Farms with 60 to 75 kW tractors need a trailed disc harrow that breaks heavy stubble and ploughed land in few passes. Long straw must pass between the discs, and wet soil must not build up on them. Contractors also work along ditches and under trees, so the harrow has to run to one side of the tractor. The ground is uneven and stony.

The driver works alone. He lowers and raises the harrow from the seat, gets the same depth again after each turn, and sets the rest with hand tools. On the road the raised harrow must not rely on oil pressure to stay up. It lives outdoors and is repaired on the farm.

The tractor gives one double-acting valve at 16 MPa with ISO 5675 couplers, size 12.5. Its clevis drawbar stands 500 mm high, with a 32 mm pin and an opening 50 mm high.

| Subject | Target or limit |
|---|---|
| Yearly volume | 200 |
| Works cost | at most €5,500 |
| Working width, at 100 mm depth | at least 1.9 m |
| Road width | at most 2.55 m |
| Mass | at most 1,350 kg |
| Machine weight per disc, no ballast | at least 65 kg |
| Working depth, frame level | adjustable to at least 140 mm |
| Disc angle to the direction of travel | adjustable, at least 16° to 22° |
| Sideways adjustment of the hitch | at least 900 mm in all |
| Draft | 15 kN at up to 10 km/h |
| Clearance under the discs on the road | at least 125 mm at every setting |
| Hand force for levelling, harrow raised | at most 250 N |

# The design

**1. Loads from field and road**

At 10 km/h, 15 kN of draft takes 15 × 2.78 = 42 kW, which suits the tractor. I design for three cases: that pull with the hitch fully to one side, the ram stalled at 16 MPa, and 2.5 g on the road.

**2. Two gangs, one behind the other**

A tandem harrow needs four gangs, with four axles and normally eight bearings, and runs square behind the tractor. Two opposed gangs need two axles and four bearings, and can run offset. The cost limit and the ditch work both favour them.

**3. Eight discs per gang, 280 mm apart**

- Ten discs per gang at 230 mm would leave about 62 kg on each, which is too little. Nine would carry about 67 kg and meet the brief. I choose eight: 1,180 / 16 = 74 kg each, two fewer discs to buy, and more room for straw.
- The price is a coarser furrow bottom. The rear gang is set over, so its edges run about 114 mm beside the front ones, in tracks 263 mm apart at 20°.
- Discs are 610 mm. At 140 mm depth the bearing housings clear the soil by 305 − 70 − 140 = 95 mm. A 510 mm disc would leave 45 mm.
- Alternate discs are turned 90° on the axle, which staggers their ten notches by half a space.

**4. A gang that acts as one shaft**

Half the machine on one middle disc bends a gang by 5.8 kN × 1.68 m / 4 = 2.4 kN·m. A bare 38 mm square bar, loaded across its corners, would see about 365 MPa, near the yield of C45. So an M36 nut clamps discs, 130 mm spool flanges and bearing races into one stack that shares the bending. A keyed washer keeps the discs from working the nut, and a spring pin locks it.

Each sealed bearing swivels in a spherical seat, so welded hangers need not be exactly in line. The solid side of the housing takes the soil's thrust; the bolted cover closes the seat and takes only light thrust the other way. Scrapers slide along a bar to set a 5 mm gap. Seven, one in each space between discs, would leave an outer disc on each gang to clog. So the bar reaches past the axle head and carries an eighth there.

**5. Disc angle set with spanners**

Rams for the angle would spend money on a seasonal adjustment. Each beam swings about one M24 bolt at the left rail. At the right rail, two clamp bolts run in curved slots, and a setting bolt enters one of six holes from 14° to 24°.

**6. An offset pull into the frame**

The tongue has four positions across the hinge bar and three slants: −14°, 4° and 22°. Together they move the eye 1,087 mm sideways.

- At 22° the pull bends the 100 × 80 × 6 tongue by 15 × 0.442 = 6.6 kN·m, or about 126 MPa.
- At the far left the eye lies 660 mm off centre, outside the left leg at 470 mm. That leg takes 15 × (470 + 660) / 940 = 18 kN. Over 285 mm this gives about 48 MPa in its 120 × 140 tube.
- Each hitch strap takes 7.5 kN over a 40 mm crank: at most 300 N·m, or 218 MPa at a bolt hole. The side pull at 22° makes that about 260 MPa.

**7. A tongue that levels and gives**

A rigid tongue would lift one gang whenever the tractor pitched. Mine is hinged, and a screw holds it between two springs, with steel stops at about 6° up and 13° down.

The screw moves 30 mm either way on a 275 mm lever. That shifts the eye about 175 mm, enough to level the frame at full depth. Raised, the screw carries an estimated 5.5 kN. At a friction of 0.15 the thread then needs about 13 N·m, or 165 N on one handle horn 80 mm out. Plain spring seats would add 5.5 kN × 0.15 × 18 mm = 15 N·m and break the limit, so both seats get thrust bearings.

The upper spring's preload keeps the discs off the road. Fitted with only 2 mm of squeeze, the spring would sink 25 mm under the raised harrow. With the screw set for the deepest work and the gangs at 24°, the front disc would then clear an estimated 105 mm. So the spring is 144 mm long when free and 129 mm when fitted, a squeeze of 15 mm. The upper spring has 221 N/mm and the lower one 62 N/mm, so the 13 mm more squeeze saves 13 × 221 / 283 = 10 mm of sinking. As 30 mm at the screw is worth 80 mm here, that brings 27 mm, and the disc clears about 132 mm. At its stop the spring carries 45 × 221 = 9.9 kN, or about 800 MPa of shear, which asks for oil-tempered chrome-silicon wire.

**8. One ram, with a mechanical lock**

Wheel arms 1,000 mm long hang on a rockshaft, worked by a 240 mm lever. With all the weight on the wheels at full depth, the ram needs 11.6 × 0.972 / 0.236 = 48 kN. A 63 mm bore would need 15.3 MPa, leaving almost nothing for clinging soil. A 70 mm bore needs 12.5 MPa and could lift a quarter more weight.

The 200 mm stroke covers 159 mm of depth and a 506 mm rise at the wheels. A screwed collar on the rod repeats the depth. For the road, a steel channel is pinned over the rod.

At stall the ram gives 62 kN, or 15 kN·m at the shaft. Half goes to each arm, which puts 50 MPa of shear in the 100 × 15 mm tube. The push also bends the tube between its bearings by 62 × 0.94 / 4 = 14.6 kN·m, or about 195 MPa. If one arm alone jams, it takes all the torque: √(195² + 3 × 100²) = 261 MPa, which leaves a quarter of the yield of S355 in hand. A 90 mm bore would lift at 7.5 MPa, but its 102 kN at stall would bring 428 MPa in the same jam.

On the road at 2.5 g, with the frame 12° nose down, the lever takes up to 29 × 0.62 / 0.193 = 93 kN. Bending and torque then reach 311 MPa in the tube, below yield; fatigue at the lever's weld has still to be worked out.

**9. A frame of stock tube**

About 400 kg hangs 1.8 m behind the rockshaft. At 2.5 g that is 17.7 kN·m. One 140 × 120 × 6 rail carrying it alone would see about 190 MPa at its bolt holes. S355 box tube with 6 mm walls therefore serves for the whole frame, and the cost limit rules out forgings and special sections.

**Making 200 a year**

- Tubes: sawn, drilled in jigs and MIG-welded. They ask for square cuts and room for the torch.
- Plates: laser-cut in few thicknesses. Hitch straps, scrapers and the transport stop are also bent, with inside radii of at least 1.2 thicknesses.
- Discs, 3,200 a year: laser-cut, hot-pressed, oil-hardened and ground. They need even thickness and round notch roots.
- Spools and half spools, 3,600 a year: sand-cast iron, faced at the ends. At that number patterns pay better than welding flanges to tube.
- Bearing housings and rockshaft bearing halves: ductile iron, with draft and machining stock.
- Axles: sawn square bar with a 182 mm threaded end welded on after preheating, so only the short piece is turned.
- Pins, screw and spring seats: turned and zinc-plated.
- Bought: disc bearings, thrust bearings, ram, hoses, stub axles, wheels, hinge bushes and fasteners.

**Order of assembly**

1. Weld and paint frame, beams, hangers, rockshaft and hinge bar; press in the hinge bushes.
2. Close the bearings into their housings.
3. Stack each gang against its axle head; tighten and pin the nut.
4. Bolt the beams under the frame, the gangs to the hangers, then fit the scrapers.
5. Hang the rockshaft; fit wheels, ram and transport stop.
6. Drop the levelling screw through the bracket, with the upper spring and its foot staying above; add the lower spring, its seat and the nuts.
7. Pin on the hinge bar, bolt on tongue and hitch, connect the hoses, grease and bleed.

**Check against the brief**

- Volume: met by the processes above.
- Works cost: not costed. Stock tube, hand-set angles and four disc bearings serve it; parts and labour have to be priced against the €5,500.
- Working width: met, 2.09 m at 24°, the narrowest setting.
- Road width: met, 2.33 m at 14°, the widest.
- Mass: met, 1,180 kg.
- Weight per disc: met, 74 kg with the wheels unloaded.
- Depth: met, 159 mm with the frame level.
- Disc angle: met, 14° to 24°.
- Hitch adjustment: met, 1,087 mm.
- Draft: the tongue, leg and hitch stresses worked out stay below yield; the whole machine is to be tested.
- Road clearance: not shown yet. The estimate is 132 mm at the worst setting, which is levelled for the deepest work with the gangs at 24°, only 7 mm above the limit; to be measured. If it falls short, the upper spring needs more preload.
- Road lock: met without oil. At 93 kN the transport stop sees 93,000 / (2 × 35 × 8) = 166 MPa at its pin holes.
- Levelling force: about 165 N, to be tested.
- Hitch and oil: met. The eye is 20 mm thick for the 50 mm opening and 45 mm wide for the 32 mm pin, and sits 505 mm high before levelling. The plugs are ISO 5675, size 12.5; the lift needs 12.5 of the 16 MPa.
- Straw flow and soil build-up: to be tested.
- Stony ground: only the bare axle is worked out; the nut's preload and the stress in the clamped stack are still to come.
- Outdoor life and farm repair: served by paint, zinc, sealed bearings and bolted parts.

Trade-offs I accept:

- At 20° the wide pitch leaves ridges about 90 mm high; at 14° and 16° it leaves uncut strips. Shallow work needs a large angle or a second pass. Whether that still means few passes stays open until field trials; if not, each gang needs a ninth disc at a closer pitch.
- The wheels are not linked to the tongue, so the raised frame stands about 12° nose down. Bumps above about 1.8 g bring the upper spring to its stop.
- The upper spring's preload makes the tongue give less readily in work: the 13 mm more squeeze asks for 2.9 × 275 / 1,620 = 0.5 kN more at the eye before it rises.
- The rockshaft bearing bolts cross hollow rails and cannot take full preload. The ram's thrust may shift the bearings within their hole play until the bolts bear. That would work plain nuts loose, and the wheels hang on them, so these bolts have lock nuts. So have the bolts through tongue and hinge bar, which cross hollow tubes too and take the whole pull.

Release waits for the costing, a check of the road clearance at 24°, and the other sums and tests left open above.

design.py (build123d, millimetres) builds the pieces and their assembly, and ends with product, the parts list, where each made piece names the folder of its shop programs. Its other words: bodies: what moves as one, the first standing still; joins: how the copies of a body hold; joints: a tree, each at 0 in the pose drawn; stops: copies that meet at the end of a range; loops: pins that close a linkage; followers: pushed along until they touch; springs: their two ends; cables: drawn only; order: each copy with the way it comes from, and how far; show: about six seconds of the product at work; along: threaded on before the wire is fixed; bends: pressed aside as the other moves; digs: goes into the ground; yearly: how many are made in a year; spec: the ratings, loads, sizes and flows of such a product. Part 1 of 3:

FILE: design.py
"""Trailed heavy offset disc harrow: 16 notched discs in two gangs, sprung tongue, hydraulic wheel lift."""
from math import acos, asin, atan2, cos, degrees, hypot, radians, sin, sqrt, tan

from build123d import *


SIDES = (-1, 1)  # left, right
HANDS = (1, -1)  # front gang, rear gang

# Stock
WALL, TUBE_R = 6, 10
THIN, PLATE, SLAB, THICK = 6, 12, 16, 20
HOLE = {8: 9, 12: 13.5, 16: 17.5, 20: 22, 24: 26}  # ISO 273 clearance holes
HEX = {8: (13, 5.3, 6.8), 12: (18, 7.5, 10.8), 16: (24, 10, 14.8), 20: (30, 12.5, 18), 24: (36, 15, 21.5), 36: (55, 22.5, 29)}  # flats, head, nut
WASHER = {16: (17, 30, 3), 20: (21, 37, 3), 24: (25, 44, 4), 36: (37, 66, 5)}  # bore, outside, thickness
NYLON = 0.3  # height of a lock nut's insert, in diameters
WELD_PLAY, WELD_PROUD = 0.4, 6  # cold-drawn tubes (EN 10305-1) and bright bars that are welded through holes

# Frame
FRAME_TOP, FRAME_W = 910, 1080
RAIL_W, RAIL_H, RAIL_L = 140, 120, 3450
RAIL_X, RAIL_IN = (FRAME_W - RAIL_W) / 2, FRAME_W / 2 - RAIL_W
RAIL_Z, RAIL_UNDER = FRAME_TOP - RAIL_H / 2, FRAME_TOP - RAIL_H
BEAM = 110  # square tube of the cross members and gang beams
CROSS_Y = (810, RAIL_L - BEAM / 2)
LEG_L, LEG_GUSSET, GUSSET_X, GUSSET_TOE = 335, (100, 140), 425, 15

# Gang setting: each beam swings about a bolt in the left rail and is clamped beside the right one
GANG_ANGLE, GANG_LEAST, GANG_MOST = 20, 14, 24
PIVOT_Y, PIVOT_HOLE, PIVOT_PAD, SLOT_W = (890, 3020), 25, 120, 26
PIVOT_SLEEVE, PIVOT_SLEEVE_L = 42, RAIL_H + WELD_PROUD
CLAMP_AT, CLAMP_SPAN, CLAMP_PLATE = (1095, -390), 310, (110, 390)
SETTING_AT, SETTING_BOLT, SETTING_PITCH, SETTING_STEP = (1075, -485), (20, 30), 2.5, 2  # its tip stands in an index hole, one every 2 degrees
ANGLE_PLATE = [(895, -660), (1125, -660), (1225, -430), (1225, -55), (1195, -25), (895, -25)]
RIB_Y, RIB = (840, 3390), [(0, 0), (185, 0), (185, 15), (80, 60), (0, 60)]
BEAM_L, BEAM_Z = 1850, RAIL_UNDER - 2 * SLAB - BEAM / 2

# Discs and gang
DISCS, PITCH = 8, 280
FRONT_SHIFT = 510
GANG_SHIFTS = (FRONT_SHIFT, FRONT_SHIFT + PITCH / 2)  # pivot to beam's middle: the rear gang is set over, to run between the front one's furrows
DISC_SHIFT = PITCH / 4  # each hanger stands near a disc's back, clear of the next one's rim
DISC_D, DISC_T, DISH_R, FLAT_R = 610, 6, 620, 70  # a spherical dish with a flat seat
DISH_CENTRE = sqrt(DISH_R**2 - FLAT_R**2)
DISH = DISH_CENTRE - sqrt(DISH_R**2 - (DISC_D / 2) ** 2)
NOTCHES, NOTCH_R, NOTCH_AT = 10, 42, 300
EDGE_LAND, EDGE_SLOPE, NOTCH_SLOPE = 0.6, 50, 45
AXLE, AXLE_R, AXLE_Z = 38, 3, DISC_D / 2  # bright drawn bar
DISC_SQUARE, DISC_RELIEF = 39, 8
CORE_SQUARE, CORE_LAND, CORE_RELIEF = 39.5, 25, 56  # a spool touches the axle at its ends only
GAP, STACK = PITCH - DISC_T, (DISCS - 1) * PITCH + DISC_T
AXLE_THREAD, AXLE_PITCH, NUT_END = 36, 3, (12, 72)  # how far square and thread pass the last disc; the nut can take up 7 more
END_IN, END_ROOT, HEAD_IN, HEAD_SQUARE = 110, 16, 46, AXLE + 0.3  # the threaded end is butt-welded on, as the bar is too long for the lathe
CASTLE_H, CASTLE_D, CASTLE_SLOT, COTTER_D, COTTER_AT = 38, 50, 7, 6, 58  # DIN 935 M36 x 3 and its spring pin
FLANGE_D, FLANGE_T, BARREL_D, NECK_L, CAST_R = 130, 12, 76, 32, 12  # spools
CAP_H, CAP_DOME, CAP_POCKET, CAP_RECESS = 48, 22, (72, 14), (72, 10)  # pocket and recess
BEARING_D, BEARING_W, RACE_D, BEARING_SQUARE = 100, 33.3, 70, 38.9  # W211PPB3 disc bearing: spherical outside, 1 1/2 inch square bore
SEAT_R = BEARING_D / 2 + 0.03  # the bearing swivels in its seat, and so lines up with the axle
LONG_HALF_L, SHORT_HALF_L = ((GAP - BEARING_W) / 2 + s * DISC_SHIFT for s in (1, -1))
HOUSING_D, HOUSING_W, SHOULDER_D, DRAFT, STOCK = 140, 54, 90, 1.5, 3
FOOT_H, FOOT_L, FOOT_T, FOOT_SPAN = 78, 210, 22, 162
COVER_Z, COVER_T, COVER_SPIGOT, COVER_PLAY, COVER_PCD, COVER_SCREWS = 24, 8, 12, 0.1, 120, 3
DISC_X = [((DISCS - 1) / 2 - i) * PITCH for i in range(DISCS)]
GAP_X = [x - PITCH / 2 for x in DISC_X[:-1]]
HANGER_X = (GAP_X[0], GAP_X[-1])

# Hangers and scrapers
PAD_Z = BEAM_Z - BEAM / 2 - PLATE
POST, HANGER_PLATE, HANGER_BOLTS, HANGER_FOOT = (60, 80), (130, 210), (80, 160), (76, 210)
HANGER_SLOT = 25  # takes up the stack's tolerance
POST_Z = AXLE_Z + FOOT_H + PLATE
POST_L = PAD_Z - PLATE - POST_Z
BAR, BAR_BACK, BAR_L, BAR_SHORT, BAR_BOLT_SPAN, PAD_TAIL = 60, 320, 2040, 950, 50, (90, 315)  # the bar's long end carries the outer disc's scraper, past the axle head
BAR_Y, BAR_Z = BAR_BACK - BAR / 2, PAD_Z - BAR / 2
SCRAPER_W, SCRAPER_T, SCRAPER_BEND, SCRAPER_BEND_R = 70, 10, 60, 12
U_BOLT, U_SPAN, U_LEG, U_BEND_R, SCRAPER_TOP = 12, 74, 90, 8, 57  # slid along the bar, it sets the gap to the disc
SCRAPER_GAP, SCRAPER_RADII, SCRAPER_TIP_W = 5, (150, 295, 330), 50  # tip, heel and stem, from the axle
SCRAPER_Y = BAR_BACK + SCRAPER_T / 2
SCRAPER_X = [[x - hand * DISC_SHIFT for x in (*GAP_X, hand * DISCS * PITCH / 2)] for hand in HANDS]  # the last one serves the outer disc

# Hinge bar and tongue
DRAW_W, DRAW_H, DRAW_Z, DRAW_GAP = 100, 80, 505, 20
DRAW_Y = -DRAW_GAP - DRAW_W / 2
HINGE_Y, HINGE_HOLE, EAR_PLAY, PIN_PLAY = RAIL_H / 2, 35, 3, 0.4
BOSS_D, BOSS_L, BUSH_D, BUSH_L = 60, RAIL_W + 2 * WELD_PROUD, 42, 40  # seats for DIN 1498 bushes
EAR_X = [RAIL_X + s * (BOSS_L / 2 + EAR_PLAY) for s in SIDES]  # the faces that straddle a boss
HINGE_BAR_L = 2 * EAR_X[1]
OFFSET_PITCH, TONGUE_X = 120, -15
OFFSET_X = [TONGUE_X + i * OFFSET_PITCH for i in range(-4, 2)]
TONGUE_Y, TONGUE_SLANT, SLANT_STEP = -380, 4, 18
TONGUE_TAIL, TONGUE_NOSE, TAIL_BOLT, HITCH_BOLTS = 235, 1050, 185, (-875, -1015)
TONGUE_PLATE_W, TONGUE_PLATE_SIDE, TONGUE_PLATE_NOSE = 320, 130, (120, 55)
STRAP_T, STRAP_R, STRAP_BEND, STRAP_TAIL, STRAP_KNEE, STRAP_TIP, STRAP_ROUND = 10, 12, 45, -830, -1060, -1255, 15
EYE_Y, EYE = -1180, (65, 45)  # takes a 32 mm drawbar pin
STAND_FOOT, STAND_W, STAND_H, RING_D, RING_ROD, RING_PITCH, RING_DROP = (70, 245), 55, 365, 85, 8, 9, 10  # the rings are open coils, as the rod is too thick for a closed hoop
COLLAR_L, COLLAR_WALL, PIN_PROUD, CHAMFER = 24, 7.5, 3, 2
HEAD_RIM, HEAD_T, PIN_TIP, END_PLAY = 5, 8, 20, 1

# Levelling screw
LEVEL_X, LEVEL_Y, TRUNNION_Z, TRUNNION_HOLE, TRUNNION_FLAT = -345, 335, 535, 45, (17, 44)
LEVER_GAP = 2 * (LEVEL_X + EAR_X[0] - THICK)
SCREW_D, SCREW_PITCH, SCREW_TRAVEL = 24, 3, 30
SCREW_L, SCREW_THREAD, SCREW_SHOULDER, SCREW_TAP, STOP_WASHER = 597, 188, 190, 28, (37, 13, 3)  # lower end
BRACKET, BRACKET_X, BRACKET_HOLE, BRACKET_GUSSET = (175, 140), -380, 35, (90, 90)
THRUST_D, THRUST_BORE, THRUST_H = 47, 25, 15  # thrust ball bearing 51205; the screw is bright bar of its bore
SPRING_D, SEAT_T, SEAT_L, SPIGOT_D, SEAT_POCKET, SCREW_COLLAR = 82, 6, 32, 54, THRUST_D + 0.03, (46, THRUST_BORE + 0.2, 7)  # inside the springs
UPPER_TRAVEL, LOWER_TRAVEL, STOP_TUBE, TUBE_NECK, FOOT_SOCKET, SPRING_FOOT_T = 30, 60, (44, 26), 32, 33, 4  # a stop inside each spring ends its travel
UPPER_WIRE, UPPER_COILS, UPPER_FREE, UPPER_L = 13, 4, 144, 129  # 221 N/mm: its preload keeps the raised discs off the road
LOWER_WIRE, LOWER_COILS, LOWER_FREE = 12, 10, 273  # 62 N/mm: its preload carries the tongue
LOCK_D, LOCK_L, LOCK_THREAD, LOCK_LEVER = 40, 58, 24, (12, 60)
LOCK_Z = TRUNNION_Z + TRUNNION_FLAT[0]
NUT_Z = LOCK_Z + LOCK_L + SCREW_TRAVEL + HEX[SCREW_D][2] + NYLON * SCREW_D
LOWER_L = round(FRAME_TOP - NUT_Z, 1)
STOP_TUBE_L, SPRING_FOOT_L = (round(room - SEAT_L + SEAT_T, 1) for room in (LOWER_L - LOWER_TRAVEL, SPRING_FOOT_T + UPPER_L - UPPER_TRAVEL))
STOP_TUBE_TOP, SPRING_FOOT_Z = STOP_TUBE_L + LOWER_TRAVEL + THICK + UPPER_TRAVEL, FRAME_TOP + THICK
SCREW_Z = TRUNNION_Z - (TRUNNION_HOLE - PIN_PLAY) / 2 - SCREW_TRAVEL
HANDLE_ROD, HANDLE_W, HANDLE_H, HANDLE_R, HANDLE_TURN = 14, 160, 85, 22, 60

# Wheel lift
SHAFT_Y, SHAFT_D, SHAFT_WALL, SHAFT_L, SHAFT_BOSS = 1425, 100, 15, 1290, 75  # cold-drawn tube
BLOCK_L, BLOCK_W, BLOCK_H, BLOCK_BORE = 250, 56, 70, SHAFT_D + 0.8
NIPPLE_D, NIPPLE_Z, GREASE_HOLE, GREASE_DEPTH, GROOVE_R, GROOVE_DEPTH = 8, 60, 6.8, 64, 8, 1.5
BLOCK_SPAN, BLOCK_STRAP = 200, (120, 260)
THRUST_RING, SHAFT_PLAY = (125, SHAFT_D + WELD_PLAY, 16), 2
SHAFT_Z = RAIL_UNDER - STRAP_T - BLOCK_H
ARM_L, ARM_W, ARM_H, ARM_ENDS, ARM_X = 1000, 80, 140, (70, 60), 595
TYRE_D, TYRE_W, RIM_D, RIM_W, WHEEL_X = 630, 160, 305, 114, 830  # 6.00-12 implement tyre
WHEEL_STUDS, WHEEL_PCD, HUB_D, HUB_FLANGE, RIM_T = 6, 140, 90, (170, 16), 5
STUD, WHEEL_NUT, NUT_CONE = (14, 24), (22, 14), 3  # M14 x 1.5 studs with cone-seat nuts
SLEEVE_D, SLEEVE_BORE, SLEEVE_L, SLEEVE_X, SPINDLE_D = 76, 50.2, 185, 545, 50
SLEEVE_BOLT, SLEEVE_HOLE = 135, 12.3
ARM_DROP = degrees(asin((SHAFT_Z - TYRE_D / 2) / ARM_L))
LEVER_L, LEVER_BOSS, RAM_HOLE, RAM_Y, LUG_GAP, LUG_R = 240, 35, HINGE_HOLE, 850, 130, 35
RAM_Z, RAM_L = SHAFT_Z + LEVER_L, SHAFT_Y - RAM_Y
RAM_D, RAM_BORE, RAM_ROD, BARREL_L, RAM_IN, RAM_OUT = 90, 70, 40, 350, 40, 160  # 70 x 200 ram: in, the discs go 160 deep; out, the frame rises 500 at the wheels
PISTON_Y, PISTON_L, PORT_Y, PORT_Z, PORT_THREAD = 100, 50, (70, 300), 70, 18  # M18 x 1.5 ports
TAIL_H, TAIL_L, TAIL_R, TAIL_TUBE, TAIL_BORE, FERRULE, TAIL_TURNS = 75, 70, 30, 16, 10, (28, 35), (20, -20)  # elbows, as the hose bends no tighter than R180
CLEVIS_W, CLEVIS_L, CLEVIS_SLOT, CLEVIS_R = 64, 105, 85, 30
DEPTH_THREAD, DEPTH_PITCH, DEPTH_NUT, DEPTH_GRIP, DEPTH_SKIRT = 39, 2, (55, 16), 24, (65, 50)  # the ram's screwed stop collar
DEPTH_L = RAM_L - RAM_IN - BARREL_L - CLEVIS_L
STOP_T, STOP_BEND_R, STOP_W, STOP_EAR, STOP_FLANGE, STOP_GAP = 8, 10, 84, 110, 44, 4
STOP_L, STOP_WEB = RAM_L + RAM_OUT - BARREL_L - STOP_GAP, DEPTH_SKIRT[0] / 2 + STOP_T
LOCK_PIN, LOCK_PIN_AT, LOCK_PIN_HOLE, CLIP_WIRE, CLIP_AT = (10, 95), (340, 28), 11, 3, 88  # ISO 2341 B, under the rod
HOSE_D = 26


# Stock shapes
def box_tube(w, h, length, holes=()):
    """Along x from 0; holes (x, d) go through along z."""
    with BuildPart() as tube:
        with BuildSketch(Plane.YZ):
            RectangleRounded(w, h, TUBE_R)
            RectangleRounded(w - 2 * WALL, h - 2 * WALL, TUBE_R - WALL, mode=Mode.SUBTRACT)
        extrude(amount=length)
        for x, d in holes:
            with Locations((x, 0)):
                Hole(d / 2)
    return tube.part


def ring(outside, bore, length):
    with BuildPart() as part:
        with BuildSketch():
            Circle(outside / 2)
            Circle(bore / 2, mode=Mode.SUBTRACT)
        extrude(amount=length)
    return part.part


def turned(profile):
    """A profile of (radius, z) about the z axis."""
    with BuildPart() as part:
        with BuildSketch(Plane.XZ):
            Polygon(*profile, align=None)
        revolve(axis=Axis.Z)
    return part.part


def flat(w, h, t, holes=(), d=0, r=8):
    with BuildPart() as plate:
        with BuildSketch():
            RectangleRounded(w, h, r)
            if holes:
                with Locations(*holes):
                    Circle(d / 2, mode=Mode.SUBTRACT)
        extrude(amount=t)
    return plate.part


def gusset(w, h):
    with BuildPart() as plate:
        with BuildSketch():
            Polygon((0, 0), (w, 0), (w, GUSSET_TOE), (GUSSET_TOE, h), (0, h), align=None)
        extrude(amount=PLATE)
    return plate.part


def tangent(point, centre, r, side):
    """Where a line from the point touches the circle, on its left (1) or right (-1)."""
    away = Vector(point) - Vector(centre)
    return Vector(centre) + (away.normalized() * r).rotate(Axis.Z, -side * degrees(acos(r / away.length)))


def lug(left, right, centre, r, holes, t=PLATE):
    """A plate from a straight root to a round end; holes are (centre, d)."""
    with BuildPart() as plate:
        with BuildSketch():
            Polygon(right, tangent(right, centre, r, -1), centre, tangent(left, centre, r, 1), left, align=None)
            with Locations(centre):
                Circle(r)
            for at, d in holes:
                with Locations(at):
                    Circle(d / 2, mode=Mode.SUBTRACT)
        extrude(amount=t)
    return plate.part


# Frame
BLOCK_BOLT_Y = (SHAFT_Y - BLOCK_SPAN / 2, SHAFT_Y + BLOCK_SPAN / 2)
RIGHT_RAIL_HOLES = [(y, HOLE[20]) for y in BLOCK_BOLT_Y]
LEFT_RAIL_HOLES = RIGHT_RAIL_HOLES + [(y, PIVOT_SLEEVE + WELD_PLAY) for y in PIVOT_Y]
LEG_HOLES = [(RAIL_UNDER - DRAW_Z, BOSS_D + WELD_PLAY)]
CLAMP_BOLTS = [(CLAMP_AT[0], CLAMP_AT[1] + s * CLAMP_SPAN / 2) for s in (-1, 1)]
INDEX_HOLES = [Vector(SETTING_AT).rotate(Axis.Z, GANG_ANGLE - angle) for angle in range(GANG_LEAST, GANG_MOST + 1, SETTING_STEP)]
SETTING_HOLE = Vector(SETTING_AT) - Vector(CLAMP_AT)


def make_left_rail():
    return box_tube(RAIL_W, RAIL_H, RAIL_L, LEFT_RAIL_HOLES)


def make_right_rail():
    return box_tube(RAIL_W, RAIL_H, RAIL_L, RIGHT_RAIL_HOLES)


def make_rail_cap():
    return flat(RAIL_W, RAIL_H, THIN, r=5)


def make_cross_member():
    return box_tube(BEAM, BEAM, 2 * RAIL_IN)


def make_leg():
    return box_tube(RAIL_H, RAIL_W, LEG_L, LEG_HOLES)


def make_hinge_boss():
    """Welded through the leg; grease from below fills the room between its two bushes."""
    tube = ring(BOSS_D, BUSH_D, BOSS_L)
    with BuildPart() as boss:
        add(tube)
        with Locations(Plane.XZ.offset(BOSS_D / 2)), Locations((0, BOSS_L / 2)):
            Hole(NIPPLE_D / 2, depth=BOSS_D / 2)
    return boss.part


def make_leg_gusset():
    return gusset(*LEG_GUSSET)


def make_spring_bracket():
    return flat(*BRACKET, THICK, [(LEVEL_X - BRACKET_X, 0)], BRACKET_HOLE, r=5)


def make_bracket_gusset():
    return gusset(*BRACKET_GUSSET)


def make_ram_lug():
    pin, root = (RAM_Y - CROSS_Y[0], RAM_Z - FRAME_TOP), BEAM / 2 - TUBE_R
    return lug((-root, 0), (root, 0), pin, LUG_R, [(pin, RAM_HOLE)])


def make_angle_plate():
    """About the gang's pivot. The slots' ends limit the gang angle."""
    with BuildPart() as plate:
        with BuildSketch():
            Polygon(*ANGLE_PLATE, align=None)
            for x, y in CLAMP_BOLTS:  # slots
                with BuildLine(mode=Mode.PRIVATE):
                    swing = CenterArc((0, 0), hypot(x, y), degrees(atan2(y, x)) + GANG_ANGLE - GANG_MOST, GANG_MOST - GANG_LEAST)
                SlotArc(swing, SLOT_W, mode=Mode.SUBTRACT)
            with Locations(*INDEX_HOLES):
                Circle(HOLE[SETTING_BOLT[0]] / 2, mode=Mode.SUBTRACT)
        extrude(amount=SLAB)
    return plate.part


def make_plate_rib():
    with BuildPart() as plate:
        with BuildSketch():
            Polygon(*RIB, align=None)
        extrude(amount=PLATE)
    return plate.part


def make_pivot_pad():
    return flat(PIVOT_PAD, PIVOT_PAD, SLAB, [(0, 0)], PIVOT_HOLE)


def make_pivot_sleeve():
    """Welded through rail or beam, it takes the pivot bolt's squeeze."""
    return ring(PIVOT_SLEEVE, PIVOT_HOLE, PIVOT_SLEEVE_L)


# Gang beams, hangers and scrapers
BEAM_HOLES = [(BEAM_L / 2 - shift, PIVOT_SLEEVE + WELD_PLAY) for shift in GANG_SHIFTS]
HANGER_HOLES = [(i * HANGER_BOLTS[0] / 2, j * HANGER_BOLTS[1] / 2) for i in (-1, 1) for j in (-1, 1)]
BAR_HOLES = [(s * BAR_BOLT_SPAN / 2, BAR_Y) for s in (-1, 1)]
FOOT_HOLES = [(0, s * FOOT_SPAN / 2) for s in (-1, 1)]
SCRAPER_BAR_HOLES = [(BAR_SHORT + x + dx, HOLE[12]) for x in HANGER_X for dx, _ in BAR_HOLES]


def make_gang_beam():
    return box_tube(BEAM, BEAM, BEAM_L, BEAM_HOLES)


def make_beam_cap():
    return flat(BEAM, BEAM, THIN, r=5)


def clamp_blank():
    return flat(*CLAMP_PLATE, SLAB, [(0, s * CLAMP_SPAN / 2) for s in (-1, 1)], HOLE[24])


def make_clamp_plate():
    blank = clamp_blank()
    with BuildPart() as plate:
        add(blank)
        with Locations(SETTING_HOLE):
            Hole(SETTING_BOLT[0] / 2)
    return plate.part


def make_hanger_pad():
    """Welded under the beam; its tail carries the scraper bar."""
    with BuildPart() as plate:
        with BuildSketch() as outline:
            Rectangle(*HANGER_PLATE)
            Rectangle(*PAD_TAIL, align=(Align.CENTER, Align.MIN))
            fillet(outline.vertices(), 8)
        extrude(amount=PLATE)
        with Locations(*HANGER_HOLES):
            Hole(HOLE[16] / 2)
        with Locations(*BAR_HOLES):
            Hole(HOLE[12] / 2)
    return plate.part


def make_hanger_plate():
    with BuildPart() as plate:
        with BuildSketch():
            RectangleRounded(*HANGER_PLATE, 8)
            with Locations(*HANGER_HOLES):
                SlotOverall(HANGER_SLOT, HOLE[16], mode=Mode.SUBTRACT)
        extrude(amount=PLATE)
    return plate.part


def make_hanger_post():
    return box_tube(POST[1], POST[0], POST_L)


def make_hanger_foot():
    return flat(*HANGER_FOOT, PLATE, FOOT_HOLES, HOLE[16])


def make_scraper_bar():
    return box_tube(BAR, BAR, BAR_L, SCRAPER_BAR_HOLES)

def scraper_blade(hand):
    """x from the middle of the gap, y from the axle. Its edge follows the disc's hollow."""
    tip, heel, stem = SCRAPER_RADII
    edge = [(hand * (GAP / 2 + dish_height(r, -SCRAPER_GAP)), r) for r in (tip, (tip + heel) / 2, heel)]
    side = hand * SCRAPER_W / 2
    with BuildSketch() as blade:
        with BuildLine():
            ThreePointArc(*edge)
            Polyline(edge[2], (side, stem), (-side, stem), (-side, heel), (edge[0][0] - hand * SCRAPER_TIP_W, tip), edge[0])
        make_face()
    return blade.sketch

def scraper(hand):
    """About the axle. A U-bolt clamps its stem to the back of the bar."""
    bend, bar = radians(SCRAPER_BEND), BAR_Z - AXLE_Z
    radial = Plane((0, 0, 0), x_dir=(1, 0, 0), z_dir=(0, -cos(bend), sin(bend)))
    blade = scraper_blade(hand)
    with BuildPart() as part:
        with BuildSketch(Plane.YZ):
            with BuildLine():
                FilletPolyline((SCRAPER_RADII[2] * sin(bend), SCRAPER_RADII[2] * cos(bend)), (SCRAPER_Y, SCRAPER_Y / tan(bend)), (SCRAPER_Y, bar + SCRAPER_TOP), radius=SCRAPER_BEND_R + SCRAPER_T / 2)
            trace(line_width=SCRAPER_T)
        extrude(amount=SCRAPER_W / 2, both=True)
        with BuildSketch(radial):
            add(blade)
        extrude(amount=SCRAPER_T / 2, both=True)
        with Locations(Plane.XZ), Locations(*[(0, bar + s * U_SPAN / 2) for s in (-1, 1)]):
            Hole(HOLE[U_BOLT] / 2)
    return part.part


def make_front_scraper():
    return scraper(-1)


def make_rear_scraper():
    return scraper(1)


# Gangs
COVER_HOLES = [place.position for place in PolarLocations(COVER_PCD / 2, COVER_SCREWS, 90)]
NOTCH_TILT = degrees(asin(NOTCH_AT / DISH_R))
NOTCH_EDGE = sqrt(DISH_R**2 - NOTCH_R**2) + EDGE_LAND  # from the dish's centre
NOTCH_TURNS = [(k + 0.5) * 360 / NOTCHES for k in range(NOTCHES)]


def dish_height(r, lift=0):
    """The disc's hollow face (lift 0) or its back (lift DISC_T) at a radius."""
    return sqrt((DISH_R + lift) ** 2 - r**2) - DISH_CENTRE


def square_hole():
    with BuildSketch() as hole:
        Rectangle(DISC_SQUARE, DISC_SQUARE)
        with GridLocations(DISC_SQUARE - 2, DISC_SQUARE - 2, 2, 2):
            Circle(DISC_RELIEF / 2)
    return hole.sketch


def make_disc():
    """65Mn spring steel, hardened in oil."""
    rim, hole, seat = DISC_D / 2, square_hole(), (FLAT_R * (1 + DISC_T / DISH_R), DISC_T)
    back = NOTCH_EDGE + 2 * DISC_T
    notch = turned([(0, NOTCH_EDGE - DISC_T), (NOTCH_R, NOTCH_EDGE - DISC_T), (NOTCH_R, NOTCH_EDGE), (NOTCH_R + 2 * DISC_T / tan(radians(NOTCH_SLOPE)), back), (0, back)])
    with BuildPart() as disc:
        with BuildSketch(Plane.XZ):
            with BuildLine():
                Polyline((FLAT_R, 0), (0, 0), (0, DISC_T), seat)
                RadiusArc(seat, (rim, dish_height(rim, DISC_T)), DISH_R + DISC_T)
                Line((rim, dish_height(rim, DISC_T)), (rim, -DISH))
                RadiusArc((FLAT_R, 0), (rim, -DISH), DISH_R)
            make_face()
            with Locations(Pos(rim, EDGE_LAND - DISH) * Rot(0, 0, 90 - EDGE_SLOPE)):  # cutting bevel
                Rectangle(THICK, 2 * THICK, align=Align.MIN, mode=Mode.SUBTRACT)
        revolve(axis=Axis.Z)
        with Locations(*[Pos(0, 0, -DISH_CENTRE) * Rot(0, 0, turn) * Rot(0, NOTCH_TILT, 0) for turn in NOTCH_TURNS]):  # bevelled notches
            add(notch, mode=Mode.SUBTRACT)
        extrude(hole, amount=DISC_T, mode=Mode.SUBTRACT)
    return disc.part


def square_bar(start, end):
    with BuildPart() as bar:
        with BuildSketch(Plane.XY.offset(start)):
            RectangleRounded(AXLE, AXLE, AXLE_R)
        extrude(amount=end - start)
    return bar.part


def make_axle():
    """From the outer face of the first disc."""
    return square_bar(-HEAD_IN, STACK - END_IN)


def make_axle_end():
    """From the outer face of the last disc. Its foot is bevelled for a full weld, which is dressed flush."""
    (square, tip), r, root = NUT_END, AXLE_THREAD / 2, END_ROOT / 2
    bar = square_bar(-END_IN, tip)
    outline = turned([(0, -END_IN), (root, -END_IN), (AXLE, AXLE - root - END_IN), (AXLE, square), (r, square), (r, tip - CHAMFER), (r - CHAMFER, tip), (0, tip)])
    with BuildPart() as end:
        add(bar)
        add(outline, mode=Mode.INTERSECT)
        with Locations(Plane.XZ), Locations((0, COTTER_AT)):
            Hole(COTTER_D / 2)
    return end.part


def spool_body(length, ends):
    """A flange at z = 0, and at the far end a second one (ends 2) or a nose for the bearing (ends 1)."""
    near = [(0, 0), (FLANGE_D / 2, 0), (FLANGE_D / 2, FLANGE_T), (BARREL_D / 2, NECK_L)]
    far = [(r, length - z) for r, z in reversed(near)] if ends == 2 else [(RACE_D / 2, length), (0, length)]
    with BuildPart() as body:
        with BuildSketch(Plane.XZ) as section:
            Polygon(*near, *far, align=None)
            fillet([v for v in section.vertices() if abs(v.X - BARREL_D / 2) < 0.01], 2 * CAST_R)
        revolve(axis=Axis.Z)
    return body.part


def square_core(length, prints=0):
    """Square at both ends and wider between them, if the spool is long enough."""
    with BuildPart() as core:
        with BuildSketch(Plane.XY.offset(-prints)):
            RectangleRounded(CORE_SQUARE, CORE_SQUARE, 4, rotation=45)
        extrude(amount=length + 2 * prints)
        if length > 4 * CORE_LAND:
            near = [(0, CORE_LAND), (CORE_RELIEF / 2 - CAST_R, CORE_LAND), (CORE_RELIEF / 2, CORE_LAND + CAST_R)]
            with BuildSketch(Plane.XZ):
                Polygon(*near, *[(r, length - z) for r, z in reversed(near)], align=None)
            revolve(axis=Axis.Z)
    return core.part


def spool(length, ends):
    body, core = spool_body(length, ends), square_core(length)
    with BuildPart() as part:
        add(body)
        add(core, mode=Mode.SUBTRACT)
    return part.part


def make_spool():
    return spool(GAP, 2)


def make_long_half_spool():
    return spool(LONG_HALF_L, 1)


def make_short_half_spool():
    return spool(SHORT_HALF_L, 1)


def make_axle_head():
    """A domed cap, welded round the square in its pocket and in its recess."""
    with BuildPart() as head:
        Cylinder(FLANGE_D / 2, CAP_H, align=(Align.CENTER, Align.CENTER, Align.MIN))
        fillet(head.edges().sort_by(Axis.Z)[-1], CAP_DOME)
        with Locations((0, 0, CAP_H)):
            Hole(CAP_RECESS[0] / 2, depth=CAP_RECESS[1])
        with Locations(Rot(180, 0, 0)):
            Hole(CAP_POCKET[0] / 2, depth=CAP_POCKET[1])
        with BuildSketch():
            RectangleRounded(HEAD_SQUARE, HEAD_SQUARE, 2)
        extrude(amount=CAP_H, mode=Mode.SUBTRACT)
    return head.part


def make_axle_washer():
    """Keyed on the square, so that the discs can't work the nut."""
    with BuildPart() as washer:
        with BuildSketch():
            Circle(FLANGE_D / 2)
            RectangleRounded(DISC_SQUARE, DISC_SQUARE, 2, mode=Mode.SUBTRACT)
        extrude(amount=THICK)
    return washer.part


def housing_body():
    """As cast, drafted both ways from z = 0; the foot looks along +y."""
    with BuildPart() as body:
        with BuildSketch() as outline:
            Circle(HOUSING_D / 2)
            with Locations((0, FOOT_H - FOOT_T)):
                Rectangle(FOOT_L, FOOT_T + STOCK, align=(Align.CENTER, Align.MIN))
            fillet([v for v in outline.vertices() if abs(hypot(v.X, v.Y) - HOUSING_D / 2) < 0.01 and v.Y > 1], 6)
        extrude(amount=HOUSING_W / 2, both=True, taper=DRAFT)
    return body.part


def make_bearing_housing():
    body = housing_body()
    with BuildPart() as housing:
        add(body)
        split(bisect_by=Plane.XZ.offset(-FOOT_H))
        Hole(SHOULDER_D / 2)
        split(bisect_by=Plane.XY.offset(COVER_Z), keep=Keep.BOTTOM)
        with BuildSketch(Plane.XZ):  # half a spherical seat, which takes the soil's thrust
            Circle(SEAT_R)
            Rectangle(2 * SEAT_R, HOUSING_W, align=(Align.CENTER, Align.MIN))
            split(bisect_by=Plane.YZ)
        revolve(axis=Axis.Z, mode=Mode.SUBTRACT)
        with Locations((0, 0, COVER_Z)), Locations(*COVER_HOLES):
            Hole(8 / 2, depth=COVER_Z)
        with Locations(Plane.XZ), Locations(*[(y, 0) for _, y in FOOT_HOLES]):
            Hole(16 / 2)
    return housing.part


def make_bearing_cover():
    """Its spigot closes the spherical seat."""
    bore, spigot = SHOULDER_D / 2, BEARING_D / 2 - COVER_PLAY
    body = turned([(bore, -COVER_SPIGOT), (spigot, -COVER_SPIGOT), (spigot, 0), (HOUSING_D / 2, 0), (HOUSING_D / 2, COVER_T), (bore, COVER_T)])
    with BuildPart() as cover:
        add(body)
        with Locations((0, 0, -COVER_Z)):
            Sphere(SEAT_R + COVER_PLAY, mode=Mode.SUBTRACT)
        with Locations(*COVER_HOLES):
            Hole(HOLE[8] / 2)
    return cover.part


# Hinge bar, tongue and hose stand
HINGE_BAR_HOLES = [(HINGE_BAR_L / 2 + x, HOLE[20]) for x in OFFSET_X]
TONGUE_HOLES = [(TONGUE_NOSE + y, HOLE[20]) for y in (0, TAIL_BOLT)] + [(TONGUE_NOSE + y, HOLE[16]) for y in HITCH_BOLTS]
EAR_ROOT = -DRAW_GAP - HINGE_Y
HINGE_GRIP = PLATE + EAR_X[1] - EAR_X[0] + THICK


def ear(root, end, holes, t):
    """About the hinge pin."""
    return lug((root, DRAW_H / 2), (root, -DRAW_H / 2), end, DRAW_H / 2, [((0, 0), HINGE_HOLE), *holes], t)


def make_hinge_bar():
    return box_tube(DRAW_W, DRAW_H, HINGE_BAR_L, HINGE_BAR_HOLES)


def make_end_ear():
    """Also closes the hinge bar's end."""
    return ear(EAR_ROOT - DRAW_W, (0, 0), [], PLATE)


def make_inner_ear():
    return ear(EAR_ROOT, (0, 0), [], THICK)


def make_lever_plate():
    trunnion = (LEVEL_Y - HINGE_Y, TRUNNION_Z - DRAW_Z)
    return ear(EAR_ROOT, trunnion, [(trunnion, TRUNNION_HOLE)], THICK)


def make_tongue_plate():
    """About the tongue's front bolt; three holes for the tail bolt set its slant."""
    back, (nose_w, nose_l) = -DRAW_GAP - TONGUE_Y, TONGUE_PLATE_NOSE
    side = [(nose_w / 2, -nose_l), (TONGUE_PLATE_W / 2, back - TONGUE_PLATE_SIDE), (TONGUE_PLATE_W / 2, back)]
    with BuildPart() as plate:
        with BuildSketch() as outline:
            Polygon(*side, *[(-x, y) for x, y in reversed(side)], align=None)
            fillet(outline.vertices(), 8)
        extrude(amount=PLATE)
        with Locations((0, 0), *[(s * OFFSET_PITCH, DRAW_Y - TONGUE_Y) for s in (-1, 1)]):
            Hole(HOLE[20] / 2)
        with PolarLocations(TAIL_BOLT, 3, 90 + TONGUE_SLANT - SLANT_STEP, 3 * SLANT_STEP):
            Hole(HOLE[20] / 2)
    return plate.part


def make_tongue():
    return box_tube(DRAW_W, DRAW_H, TONGUE_NOSE + TONGUE_TAIL, TONGUE_HOLES)


def strap_plan(stretch=0):
    """The strap from above; the eye lies further out by stretch in the flat blank."""
    tip, side = STRAP_TIP - stretch, DRAW_W / 2
    with BuildSketch() as plan:
        with BuildLine():
            Polyline((side, tip + STRAP_ROUND), (side, STRAP_TAIL), (-side, STRAP_TAIL), (-side, tip + STRAP_ROUND))
            ThreePointArc((-side, tip + STRAP_ROUND), (0, tip), (side, tip + STRAP_ROUND))
        make_face()
        with Locations((0, EYE_Y - stretch)):
            SlotOverall(*EYE, rotation=90, mode=Mode.SUBTRACT)
        with Locations(*[(0, y) for y in HITCH_BOLTS]):
            Circle(HOLE[16] / 2, mode=Mode.SUBTRACT)
    return plan.sketch


def make_hitch_strap():
    """Cranked to the tongue's middle, where its edges are welded to its twin's."""
    high, low, plan = (DRAW_H + STRAP_T) / 2, STRAP_T / 2, strap_plan()
    with BuildPart() as strap:
        with BuildSketch(Plane.YZ):
            with BuildLine():
                FilletPolyline((STRAP_TAIL, high), (STRAP_KNEE, high), (STRAP_KNEE - (high - low) / tan(radians(STRAP_BEND)), low), (STRAP_TIP - 1, low), radius=STRAP_R + STRAP_T / 2)
            trace(line_width=STRAP_T)
        extrude(amount=DRAW_W / 2, both=True)
        with BuildSketch():
            add(plan)
        extrude(amount=DRAW_H, mode=Mode.INTERSECT)
    return strap.part


def make_stand_foot():
    return flat(*STAND_FOOT, THIN, [(0, s * TAIL_BOLT / 2) for s in (-1, 1)], HOLE[20])


def make_stand_post():
    return flat(STAND_W, STAND_H, PLATE, r=1)


def make_hose_ring():
    """One turn cut from a coil; its ends are welded to the post."""
    with BuildPart() as hoop:
        with BuildLine():
            turn = Helix(RING_PITCH, RING_PITCH, (RING_D - RING_ROD) / 2, center=(0, 0, -RING_PITCH / 2))
        with BuildSketch(Plane(turn @ 0, z_dir=turn % 0)):
            Circle(RING_ROD / 2)
        sweep(is_frenet=True)
    return hoop.part


# Pins: (hole, grip, spring pin)
SPRING_PIN = (8, 55)
HINGE_PIN = (HINGE_HOLE, HINGE_GRIP, SPRING_PIN[0])
BASE_PIN = (RAM_HOLE, LUG_GAP + 2 * PLATE, SPRING_PIN[0])
ROD_PIN = (RAM_HOLE, STOP_W, SPRING_PIN[0])
TRUNNION = (TRUNNION_HOLE, LEVER_GAP + 2 * THICK, SPRING_PIN[0])


def pivot_pin(hole, grip, cross):
    """A spring pin keys it to a collar that is welded on its last ear."""
    with BuildPart() as pin:
        with BuildSketch(Plane.XY.offset(-PIN_PROUD)):
            Circle((hole - PIN_PLAY) / 2)
        extrude(amount=grip + COLLAR_L + 2 * PIN_PROUD)
        chamfer(pin.edges().filter_by(GeomType.CIRCLE), CHAMFER)
        with Locations(Plane.XZ), Locations((0, grip + COLLAR_L / 2)):
            Hole(cross / 2)
    return pin.part


def end_hole_z(hole, grip, cross):
    return grip + END_PLAY + cross / 2


def headed_pin(hole, grip, cross):
    with BuildPart() as pin:
        Cylinder(hole / 2 + HEAD_RIM, HEAD_T, align=(Align.CENTER, Align.CENTER, Align.MAX))
        Cylinder((hole - PIN_PLAY) / 2, grip + PIN_TIP, align=(Align.CENTER, Align.CENTER, Align.MIN))
        chamfer(pin.edges().sort_by(Axis.Z)[-1], CHAMFER)
        with Locations(Plane.XZ), Locations((0, end_hole_z(hole, grip, cross))):
            Hole(cross / 2)
    return pin.part


def sleeve(outside, bore, length, cross, cross_z):
    tube = ring(outside, bore, length)
    with BuildPart() as part:
        add(tube)
        with Locations(Plane.XZ), Locations((0, cross_z)):
            Hole(cross / 2)
    return part.part


def make_hinge_pin():
    return pivot_pin(*HINGE_PIN)


def make_base_pin():
    return pivot_pin(*BASE_PIN)


def make_rod_pin():
    return headed_pin(*ROD_PIN)


def make_hinge_collar():
    return sleeve(HINGE_HOLE + 2 * COLLAR_WALL, HINGE_HOLE, COLLAR_L, HINGE_PIN[2], COLLAR_L / 2)


# Levelling screw
def make_trunnion():
    """The screw's nut: a headed pin that is tapped across its middle, with a flat for the lock nut."""
    pin, (height, width) = headed_pin(*TRUNNION), TRUNNION_FLAT
    with BuildPart() as trunnion:
        add(pin)
        with Locations(Plane.XZ.offset(-height)), Locations((0, TRUNNION[1] / 2)):
            Box(TRUNNION_HOLE, width, height, align=(Align.CENTER, Align.CENTER, Align.MAX), mode=Mode.SUBTRACT)
            Hole(SCREW_D / 2)
    return trunnion.part


def make_levelling_screw():
    with BuildPart() as screw:
        Cylinder(SCREW_D / 2, SCREW_SHOULDER, align=(Align.CENTER, Align.CENTER, Align.MIN))
        with Locations((0, 0, SCREW_L)):
            Cylinder(THRUST_BORE / 2, SCREW_L - SCREW_SHOULDER, align=(Align.CENTER, Align.CENTER, Align.MAX))
        chamfer(screw.edges().sort_by(Axis.Z)[0], CHAMFER)
        with Locations(FLIP):
            Hole(12 / 2, depth=SCREW_TAP)
    return screw.part


def make_handle():
    with BuildPart() as handle:
        with BuildLine(Plane.XZ):
            FilletPolyline((-HANDLE_W / 2, HANDLE_H), (-HANDLE_W / 2, 0), (HANDLE_W / 2, 0), (HANDLE_W / 2, HANDLE_H), radius=HANDLE_R)
        with BuildSketch(Plane.XY.offset(HANDLE_H)):
            with Locations((-HANDLE_W / 2, 0)):
                Circle(HANDLE_ROD / 2)
        sweep()
        chamfer(handle.edges().group_by(Axis.Z)[-1], 1)
    return handle.part


def make_screw_collar():
    return ring(*SCREW_COLLAR)


def make_spring_seat():
    """Stands still on its spring; the screw turns on a thrust bearing in its pocket."""
    pocket, floor, bore = SEAT_POCKET / 2, SEAT_T + THRUST_H, STOP_TUBE[1] / 2
    return turned([(pocket, 0), (SPRING_D / 2, 0), (SPRING_D / 2, SEAT_T), (SPIGOT_D / 2, SEAT_T), (SPIGOT_D / 2, SEAT_L), (bore, SEAT_L), (bore, floor), (pocket, floor)])


def make_stop_tube():
    """Inside the lower spring, its shoulder ends the tongue's fall. Its neck slides in the bracket and lifts the spring foot."""
    outside, bore, neck = STOP_TUBE[0] / 2, STOP_TUBE[1] / 2, TUBE_NECK / 2
    return turned([(bore, 0), (outside, 0), (outside, STOP_TUBE_L), (neck, STOP_TUBE_L), (neck, STOP_TUBE_TOP), (bore, STOP_TUBE_TOP)])


def make_spring_foot():
    """Stands on the bracket, and its top ends the tongue's rise. When the tongue falls, it rises with the screw and keeps the upper spring pressed."""
    socket, spigot, bore = FOOT_SOCKET / 2, SPIGOT_D / 2, STOP_TUBE[1] / 2
    flange = [(socket, 0), (SPRING_D / 2, 0), (SPRING_D / 2, SPRING_FOOT_T), (spigot, SPRING_FOOT_T)]
    return turned([*flange, (spigot, SPRING_FOOT_L), (bore, SPRING_FOOT_L), (bore, UPPER_TRAVEL), (socket, UPPER_TRAVEL)])


def make_lock_nut():
    """Jams on the trunnion and keeps the screw as it is set."""
    tube = ring(LOCK_D, SCREW_D, LOCK_L)
    with BuildPart() as nut:
        add(tube)
        with Locations((0, 0, LOCK_L)):
            Hole(HOLE[SCREW_D] / 2, depth=LOCK_L - LOCK_THREAD)
    return nut.part


def make_lock_lever():
    with BuildPart() as lever:
        Cylinder(LOCK_LEVER[0] / 2, LOCK_LEVER[1], align=(Align.CENTER, Align.CENTER, Align.MIN))
    return lever.part


def make_upper_spring():
    return ring(SPRING_D, SPRING_D - 2 * UPPER_WIRE, UPPER_L)


def make_lower_spring():
    return ring(SPRING_D, SPRING_D - 2 * LOWER_WIRE, LOWER_L)


# Wheel lift
BLOCK_HOLES = [(0, s * BLOCK_SPAN / 2) for s in (-1, 1)]
NIPPLE_X = BLOCK_W / 2 - NIPPLE_Z * tan(radians(DRAFT))
ARM_HOLES = [(ARM_ENDS[0], SHAFT_D + WELD_PLAY), (ARM_ENDS[0] + ARM_L, SLEEVE_D + WELD_PLAY)]
STOP_NECK = STOP_WEB - STOP_T - STOP_BEND_R - 1
LEVER_SLOPE = degrees(asin((SHAFT_BOSS - LEVER_BOSS) / LEVER_L))


def make_rockshaft():
    return ring(SHAFT_D, SHAFT_D - 2 * SHAFT_WALL, SHAFT_L)


def make_shaft_cap():
    with BuildPart() as cap:
        with BuildSketch():
            Circle((SHAFT_D - SHAFT_WALL) / 2)
        extrude(amount=THIN)
    return cap.part

def make_thrust_ring():
    """Runs beside the bearing and keeps the wheel arm clear of the rail."""
    return ring(*THRUST_RING)


def make_wheel_arm():
    """Rockshaft and spindle sleeve pass through both walls and are welded to each."""
    return box_tube(ARM_H, ARM_W, ARM_L + sum(ARM_ENDS), ARM_HOLES)


def make_arm_cap():
    return flat(ARM_H, ARM_W, THIN, r=5)

def make_ram_lever():
    out = Vector(1, 0).rotate(Axis.Z, LEVER_SLOPE)
    side = [out * SHAFT_BOSS, Vector(0, LEVER_L) + out * LEVER_BOSS]
    with BuildPart() as lever:
        with BuildSketch():
            Polygon(*side, *[(-p.X, p.Y) for p in reversed(side)], align=None)
            Circle(SHAFT_BOSS)
            Circle((SHAFT_D + WELD_PLAY) / 2, mode=Mode.SUBTRACT)
            with Locations((0, LEVER_L)):
                Circle(LEVER_BOSS)
                Circle(RAM_HOLE / 2, mode=Mode.SUBTRACT)
        extrude(amount=THICK)
    return lever.part


def make_spindle_sleeve():
    return sleeve(SLEEVE_D, SLEEVE_BORE, SLEEVE_L, SLEEVE_HOLE, SLEEVE_BOLT)


def block_body(stock=0):
    """Drafted from the split face, z = 0."""
    grow = 2 * stock * tan(radians(DRAFT))
    with BuildPart() as body:
        with BuildSketch(Plane.XY.offset(-stock)):
            RectangleRounded(BLOCK_W + grow, BLOCK_L + grow, CAST_R)
        extrude(amount=BLOCK_H + 2 * stock, taper=DRAFT)
    return body.part


def make_bearing_half():
    """Each half has its own nipple, which feeds a groove round the bore."""
    body = block_body()
    with BuildPart() as half:
        add(body)
        with Locations(Plane.YZ):
            Hole(BLOCK_BORE / 2)
            Torus(BLOCK_BORE / 2 + GROOVE_DEPTH - GROOVE_R, GROOVE_R, mode=Mode.SUBTRACT)
        with Locations(*BLOCK_HOLES):
            Hole(HOLE[20] / 2)
        with Locations(FLIP):
            Hole(GREASE_HOLE / 2, depth=GREASE_DEPTH)
        with Locations(Plane.YZ.offset(BLOCK_W / 2)), Locations((0, NIPPLE_Z)):
            CounterBoreHole(GREASE_HOLE / 2, NIPPLE_D / 2, PLATE, depth=BLOCK_W / 2)
    return half.part


def make_bearing_strap():
    """One above and one below the rail lead the bolts' squeeze into its side walls."""
    return flat(*BLOCK_STRAP, STRAP_T, BLOCK_HOLES, HOLE[20])


def stop_flange():
    """About the rod pin. The ear narrows, to end short of the bend."""
    with BuildSketch() as flange:
        Polygon((0, -CLEVIS_R), (STOP_EAR / 2, -STOP_NECK), (STOP_L, -STOP_NECK), (STOP_L, STOP_FLANGE), (STOP_EAR, STOP_FLANGE), (0, CLEVIS_R), align=None)
        Circle(CLEVIS_R)
        Circle(RAM_HOLE / 2, mode=Mode.SUBTRACT)
        with Locations(LOCK_PIN_AT):
            Circle(LOCK_PIN_HOLE / 2, mode=Mode.SUBTRACT)
    return flange.sketch


def make_transport_stop():
    """A channel on the ram's rod pin. Swung over the extended rod, it lies on the depth collar, clear of the chrome, butts square against the barrel and is pinned under the rod."""
    flange = stop_flange()
    with BuildPart() as stop:
        with BuildSketch(Plane.YZ.offset(STOP_EAR)):
            with BuildLine():
                side, web = (STOP_W - STOP_T) / 2, STOP_T / 2 - STOP_WEB
                FilletPolyline((-side, -STOP_NECK), (-side, web), (side, web), (side, -STOP_NECK), radius=STOP_BEND_R + STOP_T / 2)
            trace(line_width=STOP_T)
        extrude(amount=STOP_L - STOP_EAR)
        with BuildSketch(Plane.XZ.offset(side), Plane.XZ.offset(-side)):
            add(flange)
        extrude(amount=STOP_T / 2, both=True)
    return stop.part


def hexagon(flats, height):
    corner, edge = flats / sqrt(3), flats * 0.062
    blank = turned([(0, 0), (flats / 2, 0), (corner + 0.01, edge), (corner + 0.01, height - edge), (flats / 2, height), (0, height)])
    with BuildPart() as part:
        with BuildSketch():
            RegularPolygon(corner, 6)
        extrude(amount=height)
        add(blank, mode=Mode.INTERSECT)
    return part.part


def make_bolt(d, length):
    head = hexagon(*HEX[d][:2])
    with BuildPart() as bolt:
        add(head)
        Cylinder(d / 2, length, align=(Align.CENTER, Align.CENTER, Align.MAX))
        chamfer(bolt.edges().sort_by(Axis.Z)[0], 0.6)
    return bolt.part


def make_nut(d):
    """A lock nut with a nylon insert."""
    flats, _, height = HEX[d]
    parts = [hexagon(flats, height), turned([(0, height), (0.47 * flats, height), (0.4 * flats, height + NYLON * d), (0, height + NYLON * d)])]
    with BuildPart() as nut:
        add(parts)
        Hole(d / 2)
    return nut.part


def make_washer(bore, outside, t):
    return ring(outside, bore, t)


def make_axle_nut():
    flats, _, height = HEX[AXLE_THREAD]
    body = hexagon(flats, height)
    with BuildPart() as nut:
        add(body)
        with Locations((0, 0, height)):
            Cylinder(CASTLE_D / 2, CASTLE_H - height, align=(Align.CENTER, Align.CENTER, Align.MIN))
            with PolarLocations(0, 3, 90):
                Box(flats, CASTLE_SLOT, CASTLE_H, align=(Align.CENTER, Align.CENTER, Align.MIN), mode=Mode.SUBTRACT)
        Hole(AXLE_THREAD / 2)
    return nut.part


def make_u_bolt():
    """About the bar's middle; the legs point along y."""
    side, base, tip = U_SPAN / 2, -(BAR + U_BOLT) / 2, U_LEG - BAR / 2
    with BuildPart() as bolt:
        with BuildLine(Plane.YZ):
            FilletPolyline((tip, side), (base, side), (base, -side), (tip, -side), radius=U_BEND_R + U_BOLT / 2)
        with BuildSketch(Plane.XZ.offset(-tip)):
            with Locations((0, side)):
                Circle(U_BOLT / 2)
        sweep()
    return bolt.part


def make_lock_pin():
    d, length = LOCK_PIN
    body = turned([(0, -4), (9, -4), (9, 0), (d / 2, 0), (d / 2, length - 2), (d / 2 - 1, length), (0, length)])
    with BuildPart() as pin:
        add(body)
        with Locations(Plane.XZ), Locations((0, CLIP_AT)):
            Hole(CLIP_WIRE / 2 + 0.1)
    return pin.part


def make_lock_clip():
    """The straight leg lies along y; the other springs over the pin and presses on it."""
    over = (LOCK_PIN[0] + CLIP_WIRE) / 2
    with BuildPart() as clip:
        with BuildLine():
            FilletPolyline((0, -18), (0, 36), (16, 36), (16, 20), (over - 2.5, 9), (over, 0), (over - 2.5, -9), (over + 3, -18), radius=over)
        with BuildSketch(Plane.XZ.offset(18)):
            Circle(CLIP_WIRE / 2)
        sweep()
    return clip.part


def make_wheel_nut():
    flats, height = WHEEL_NUT
    parts = [hexagon(flats, height), turned([(0, -NUT_CONE), (flats / 2 - NUT_CONE, -NUT_CONE), (flats / 2, 0), (0, 0)])]
    with BuildPart() as nut:
        add(parts)
        Hole(STUD[0] / 2)
    return nut.part


def make_spring_pin(d, length):
    return turned([(d * 0.3, -length / 2), (d / 2, -length / 2), (d / 2, length / 2), (d * 0.3, length / 2)])


def make_bearing_outer():
    r, w, race = BEARING_D / 2, BEARING_W / 2, RACE_D / 2 + 0.05
    body = turned([(r + 1, -w), (r + 1, w), (race, w), (race, 10.05), (race + 7, 10.05), (race + 7, -10.05), (race, -10.05), (race, -w)])
    with BuildPart() as outer:
        add(body)
        Sphere(r, mode=Mode.INTERSECT)
    return outer.part


def make_bearing_inner():
    r, w = RACE_D / 2, BEARING_W / 2
    body = turned([(0, -w), (r, -w), (r, -10), (r + 7, -10), (r + 7, 10), (r, 10), (r, w), (0, w)])
    with BuildPart() as inner:
        add(body)
        Box(BEARING_SQUARE, BEARING_SQUARE, BEARING_W, mode=Mode.SUBTRACT)
    return inner.part


def make_grease_nipple():
    parts = [hexagon(9, 3), turned([(0, -5.5), (NIPPLE_D / 2, -5.5), (NIPPLE_D / 2, 1), (2.5, 4), (2.5, 6), (3.25, 7.5), (2, 9.5), (0, 9.5)])]
    with BuildPart() as nipple:
        add(parts)
    return nipple.part


def make_ram_barrel():
    """Along z from the base pin; the ports look along -y."""
    r, bore, rod, start, end = RAM_D / 2, RAM_BORE / 2, RAM_ROD / 2 + 0.05, PISTON_Y - RAM_IN, PISTON_Y + PISTON_L + RAM_OUT
    body = turned([(0, 20), (r - 10, 20), (r, 30), (r, BARREL_L), (rod, BARREL_L), (rod, end), (bore, end), (bore, start), (0, start)])
    with BuildPart() as barrel:
        add(body)
        with Locations(Plane.YZ):
            Cylinder(CLEVIS_R, LUG_GAP - 2)
            Hole(RAM_HOLE / 2)
        with Locations(Plane.XZ.offset(PORT_Z)), Locations(*[(0, y) for y in PORT_Y]):
            Cylinder(16, PORT_Z - bore, align=(Align.CENTER, Align.CENTER, Align.MAX))
            Hole(PORT_THREAD / 2, depth=16)
    return barrel.part


def make_ram_rod():
    """Along z to the clevis pin."""
    rod, piston, start = RAM_ROD / 2, RAM_BORE / 2 - 0.05, PISTON_Y - RAM_L
    neck, end = DEPTH_THREAD / 2, -CLEVIS_L - DEPTH_L
    body = turned([(0, start), (piston, start), (piston, start + PISTON_L), (rod, start + PISTON_L), (rod, end), (neck, end), (neck, -CLEVIS_L), (0, -CLEVIS_L)])
    with BuildPart() as part:
        add(body)
        with BuildSketch(Plane.YZ):
            Circle(CLEVIS_R)
            Rectangle(2 * CLEVIS_R, CLEVIS_L, align=(Align.CENTER, Align.MAX))
            Circle(RAM_HOLE / 2, mode=Mode.SUBTRACT)
        extrude(amount=CLEVIS_W / 2, both=True)
        Box(THICK + 2, RAM_D, 2 * CLEVIS_SLOT, mode=Mode.SUBTRACT)
    return part.part


def make_depth_lock_nut():
    body = hexagon(*DEPTH_NUT)
    with BuildPart() as nut:
        add(body)
        Hole(DEPTH_THREAD / 2)
    return nut.part


def make_depth_collar():
    """Screwed toward the barrel, its skirt ends the ram's way in, and so sets the depth of work."""
    parts = [hexagon(DEPTH_NUT[0], DEPTH_GRIP), turned([(0, DEPTH_GRIP), (DEPTH_SKIRT[0] / 2, DEPTH_GRIP), (DEPTH_SKIRT[0] / 2, DEPTH_L - DEPTH_NUT[1]), (0, DEPTH_L - DEPTH_NUT[1])])]
    with BuildPart() as collar:
        add(parts)
        with Locations((0, 0, DEPTH_L - DEPTH_NUT[1])):
            CounterBoreHole(DEPTH_THREAD / 2, DEPTH_SKIRT[1] / 2, RAM_IN - THIN)
    return collar.part


def make_hose_tail():
    """The port's adaptor, a swivel nut and a swept elbow; the hose leaves along -y."""
    parts = [hexagon(24, 12), Pos(0, 0, 16) * hexagon(27, 18), turned([(0, -12), (PORT_THREAD / 2, -12), (PORT_THREAD / 2, 16), (0, 16)])]
    with BuildPart() as tail:
        add(parts)
        with BuildSketch(Plane.XZ.offset(TAIL_L)), Locations((0, TAIL_H)):
            Circle(FERRULE[0] / 2)
        extrude(amount=-FERRULE[1])
        for d, mode in ((TAIL_TUBE, Mode.ADD), (TAIL_BORE, Mode.SUBTRACT)):
            with BuildLine(Plane.YZ):
                FilletPolyline((0, -12), (0, TAIL_H), (-TAIL_L, TAIL_H), radius=TAIL_R)
            with BuildSketch(Plane.XY.offset(-12)):
                Circle(d / 2)
            sweep(mode=mode)
    return tail.part
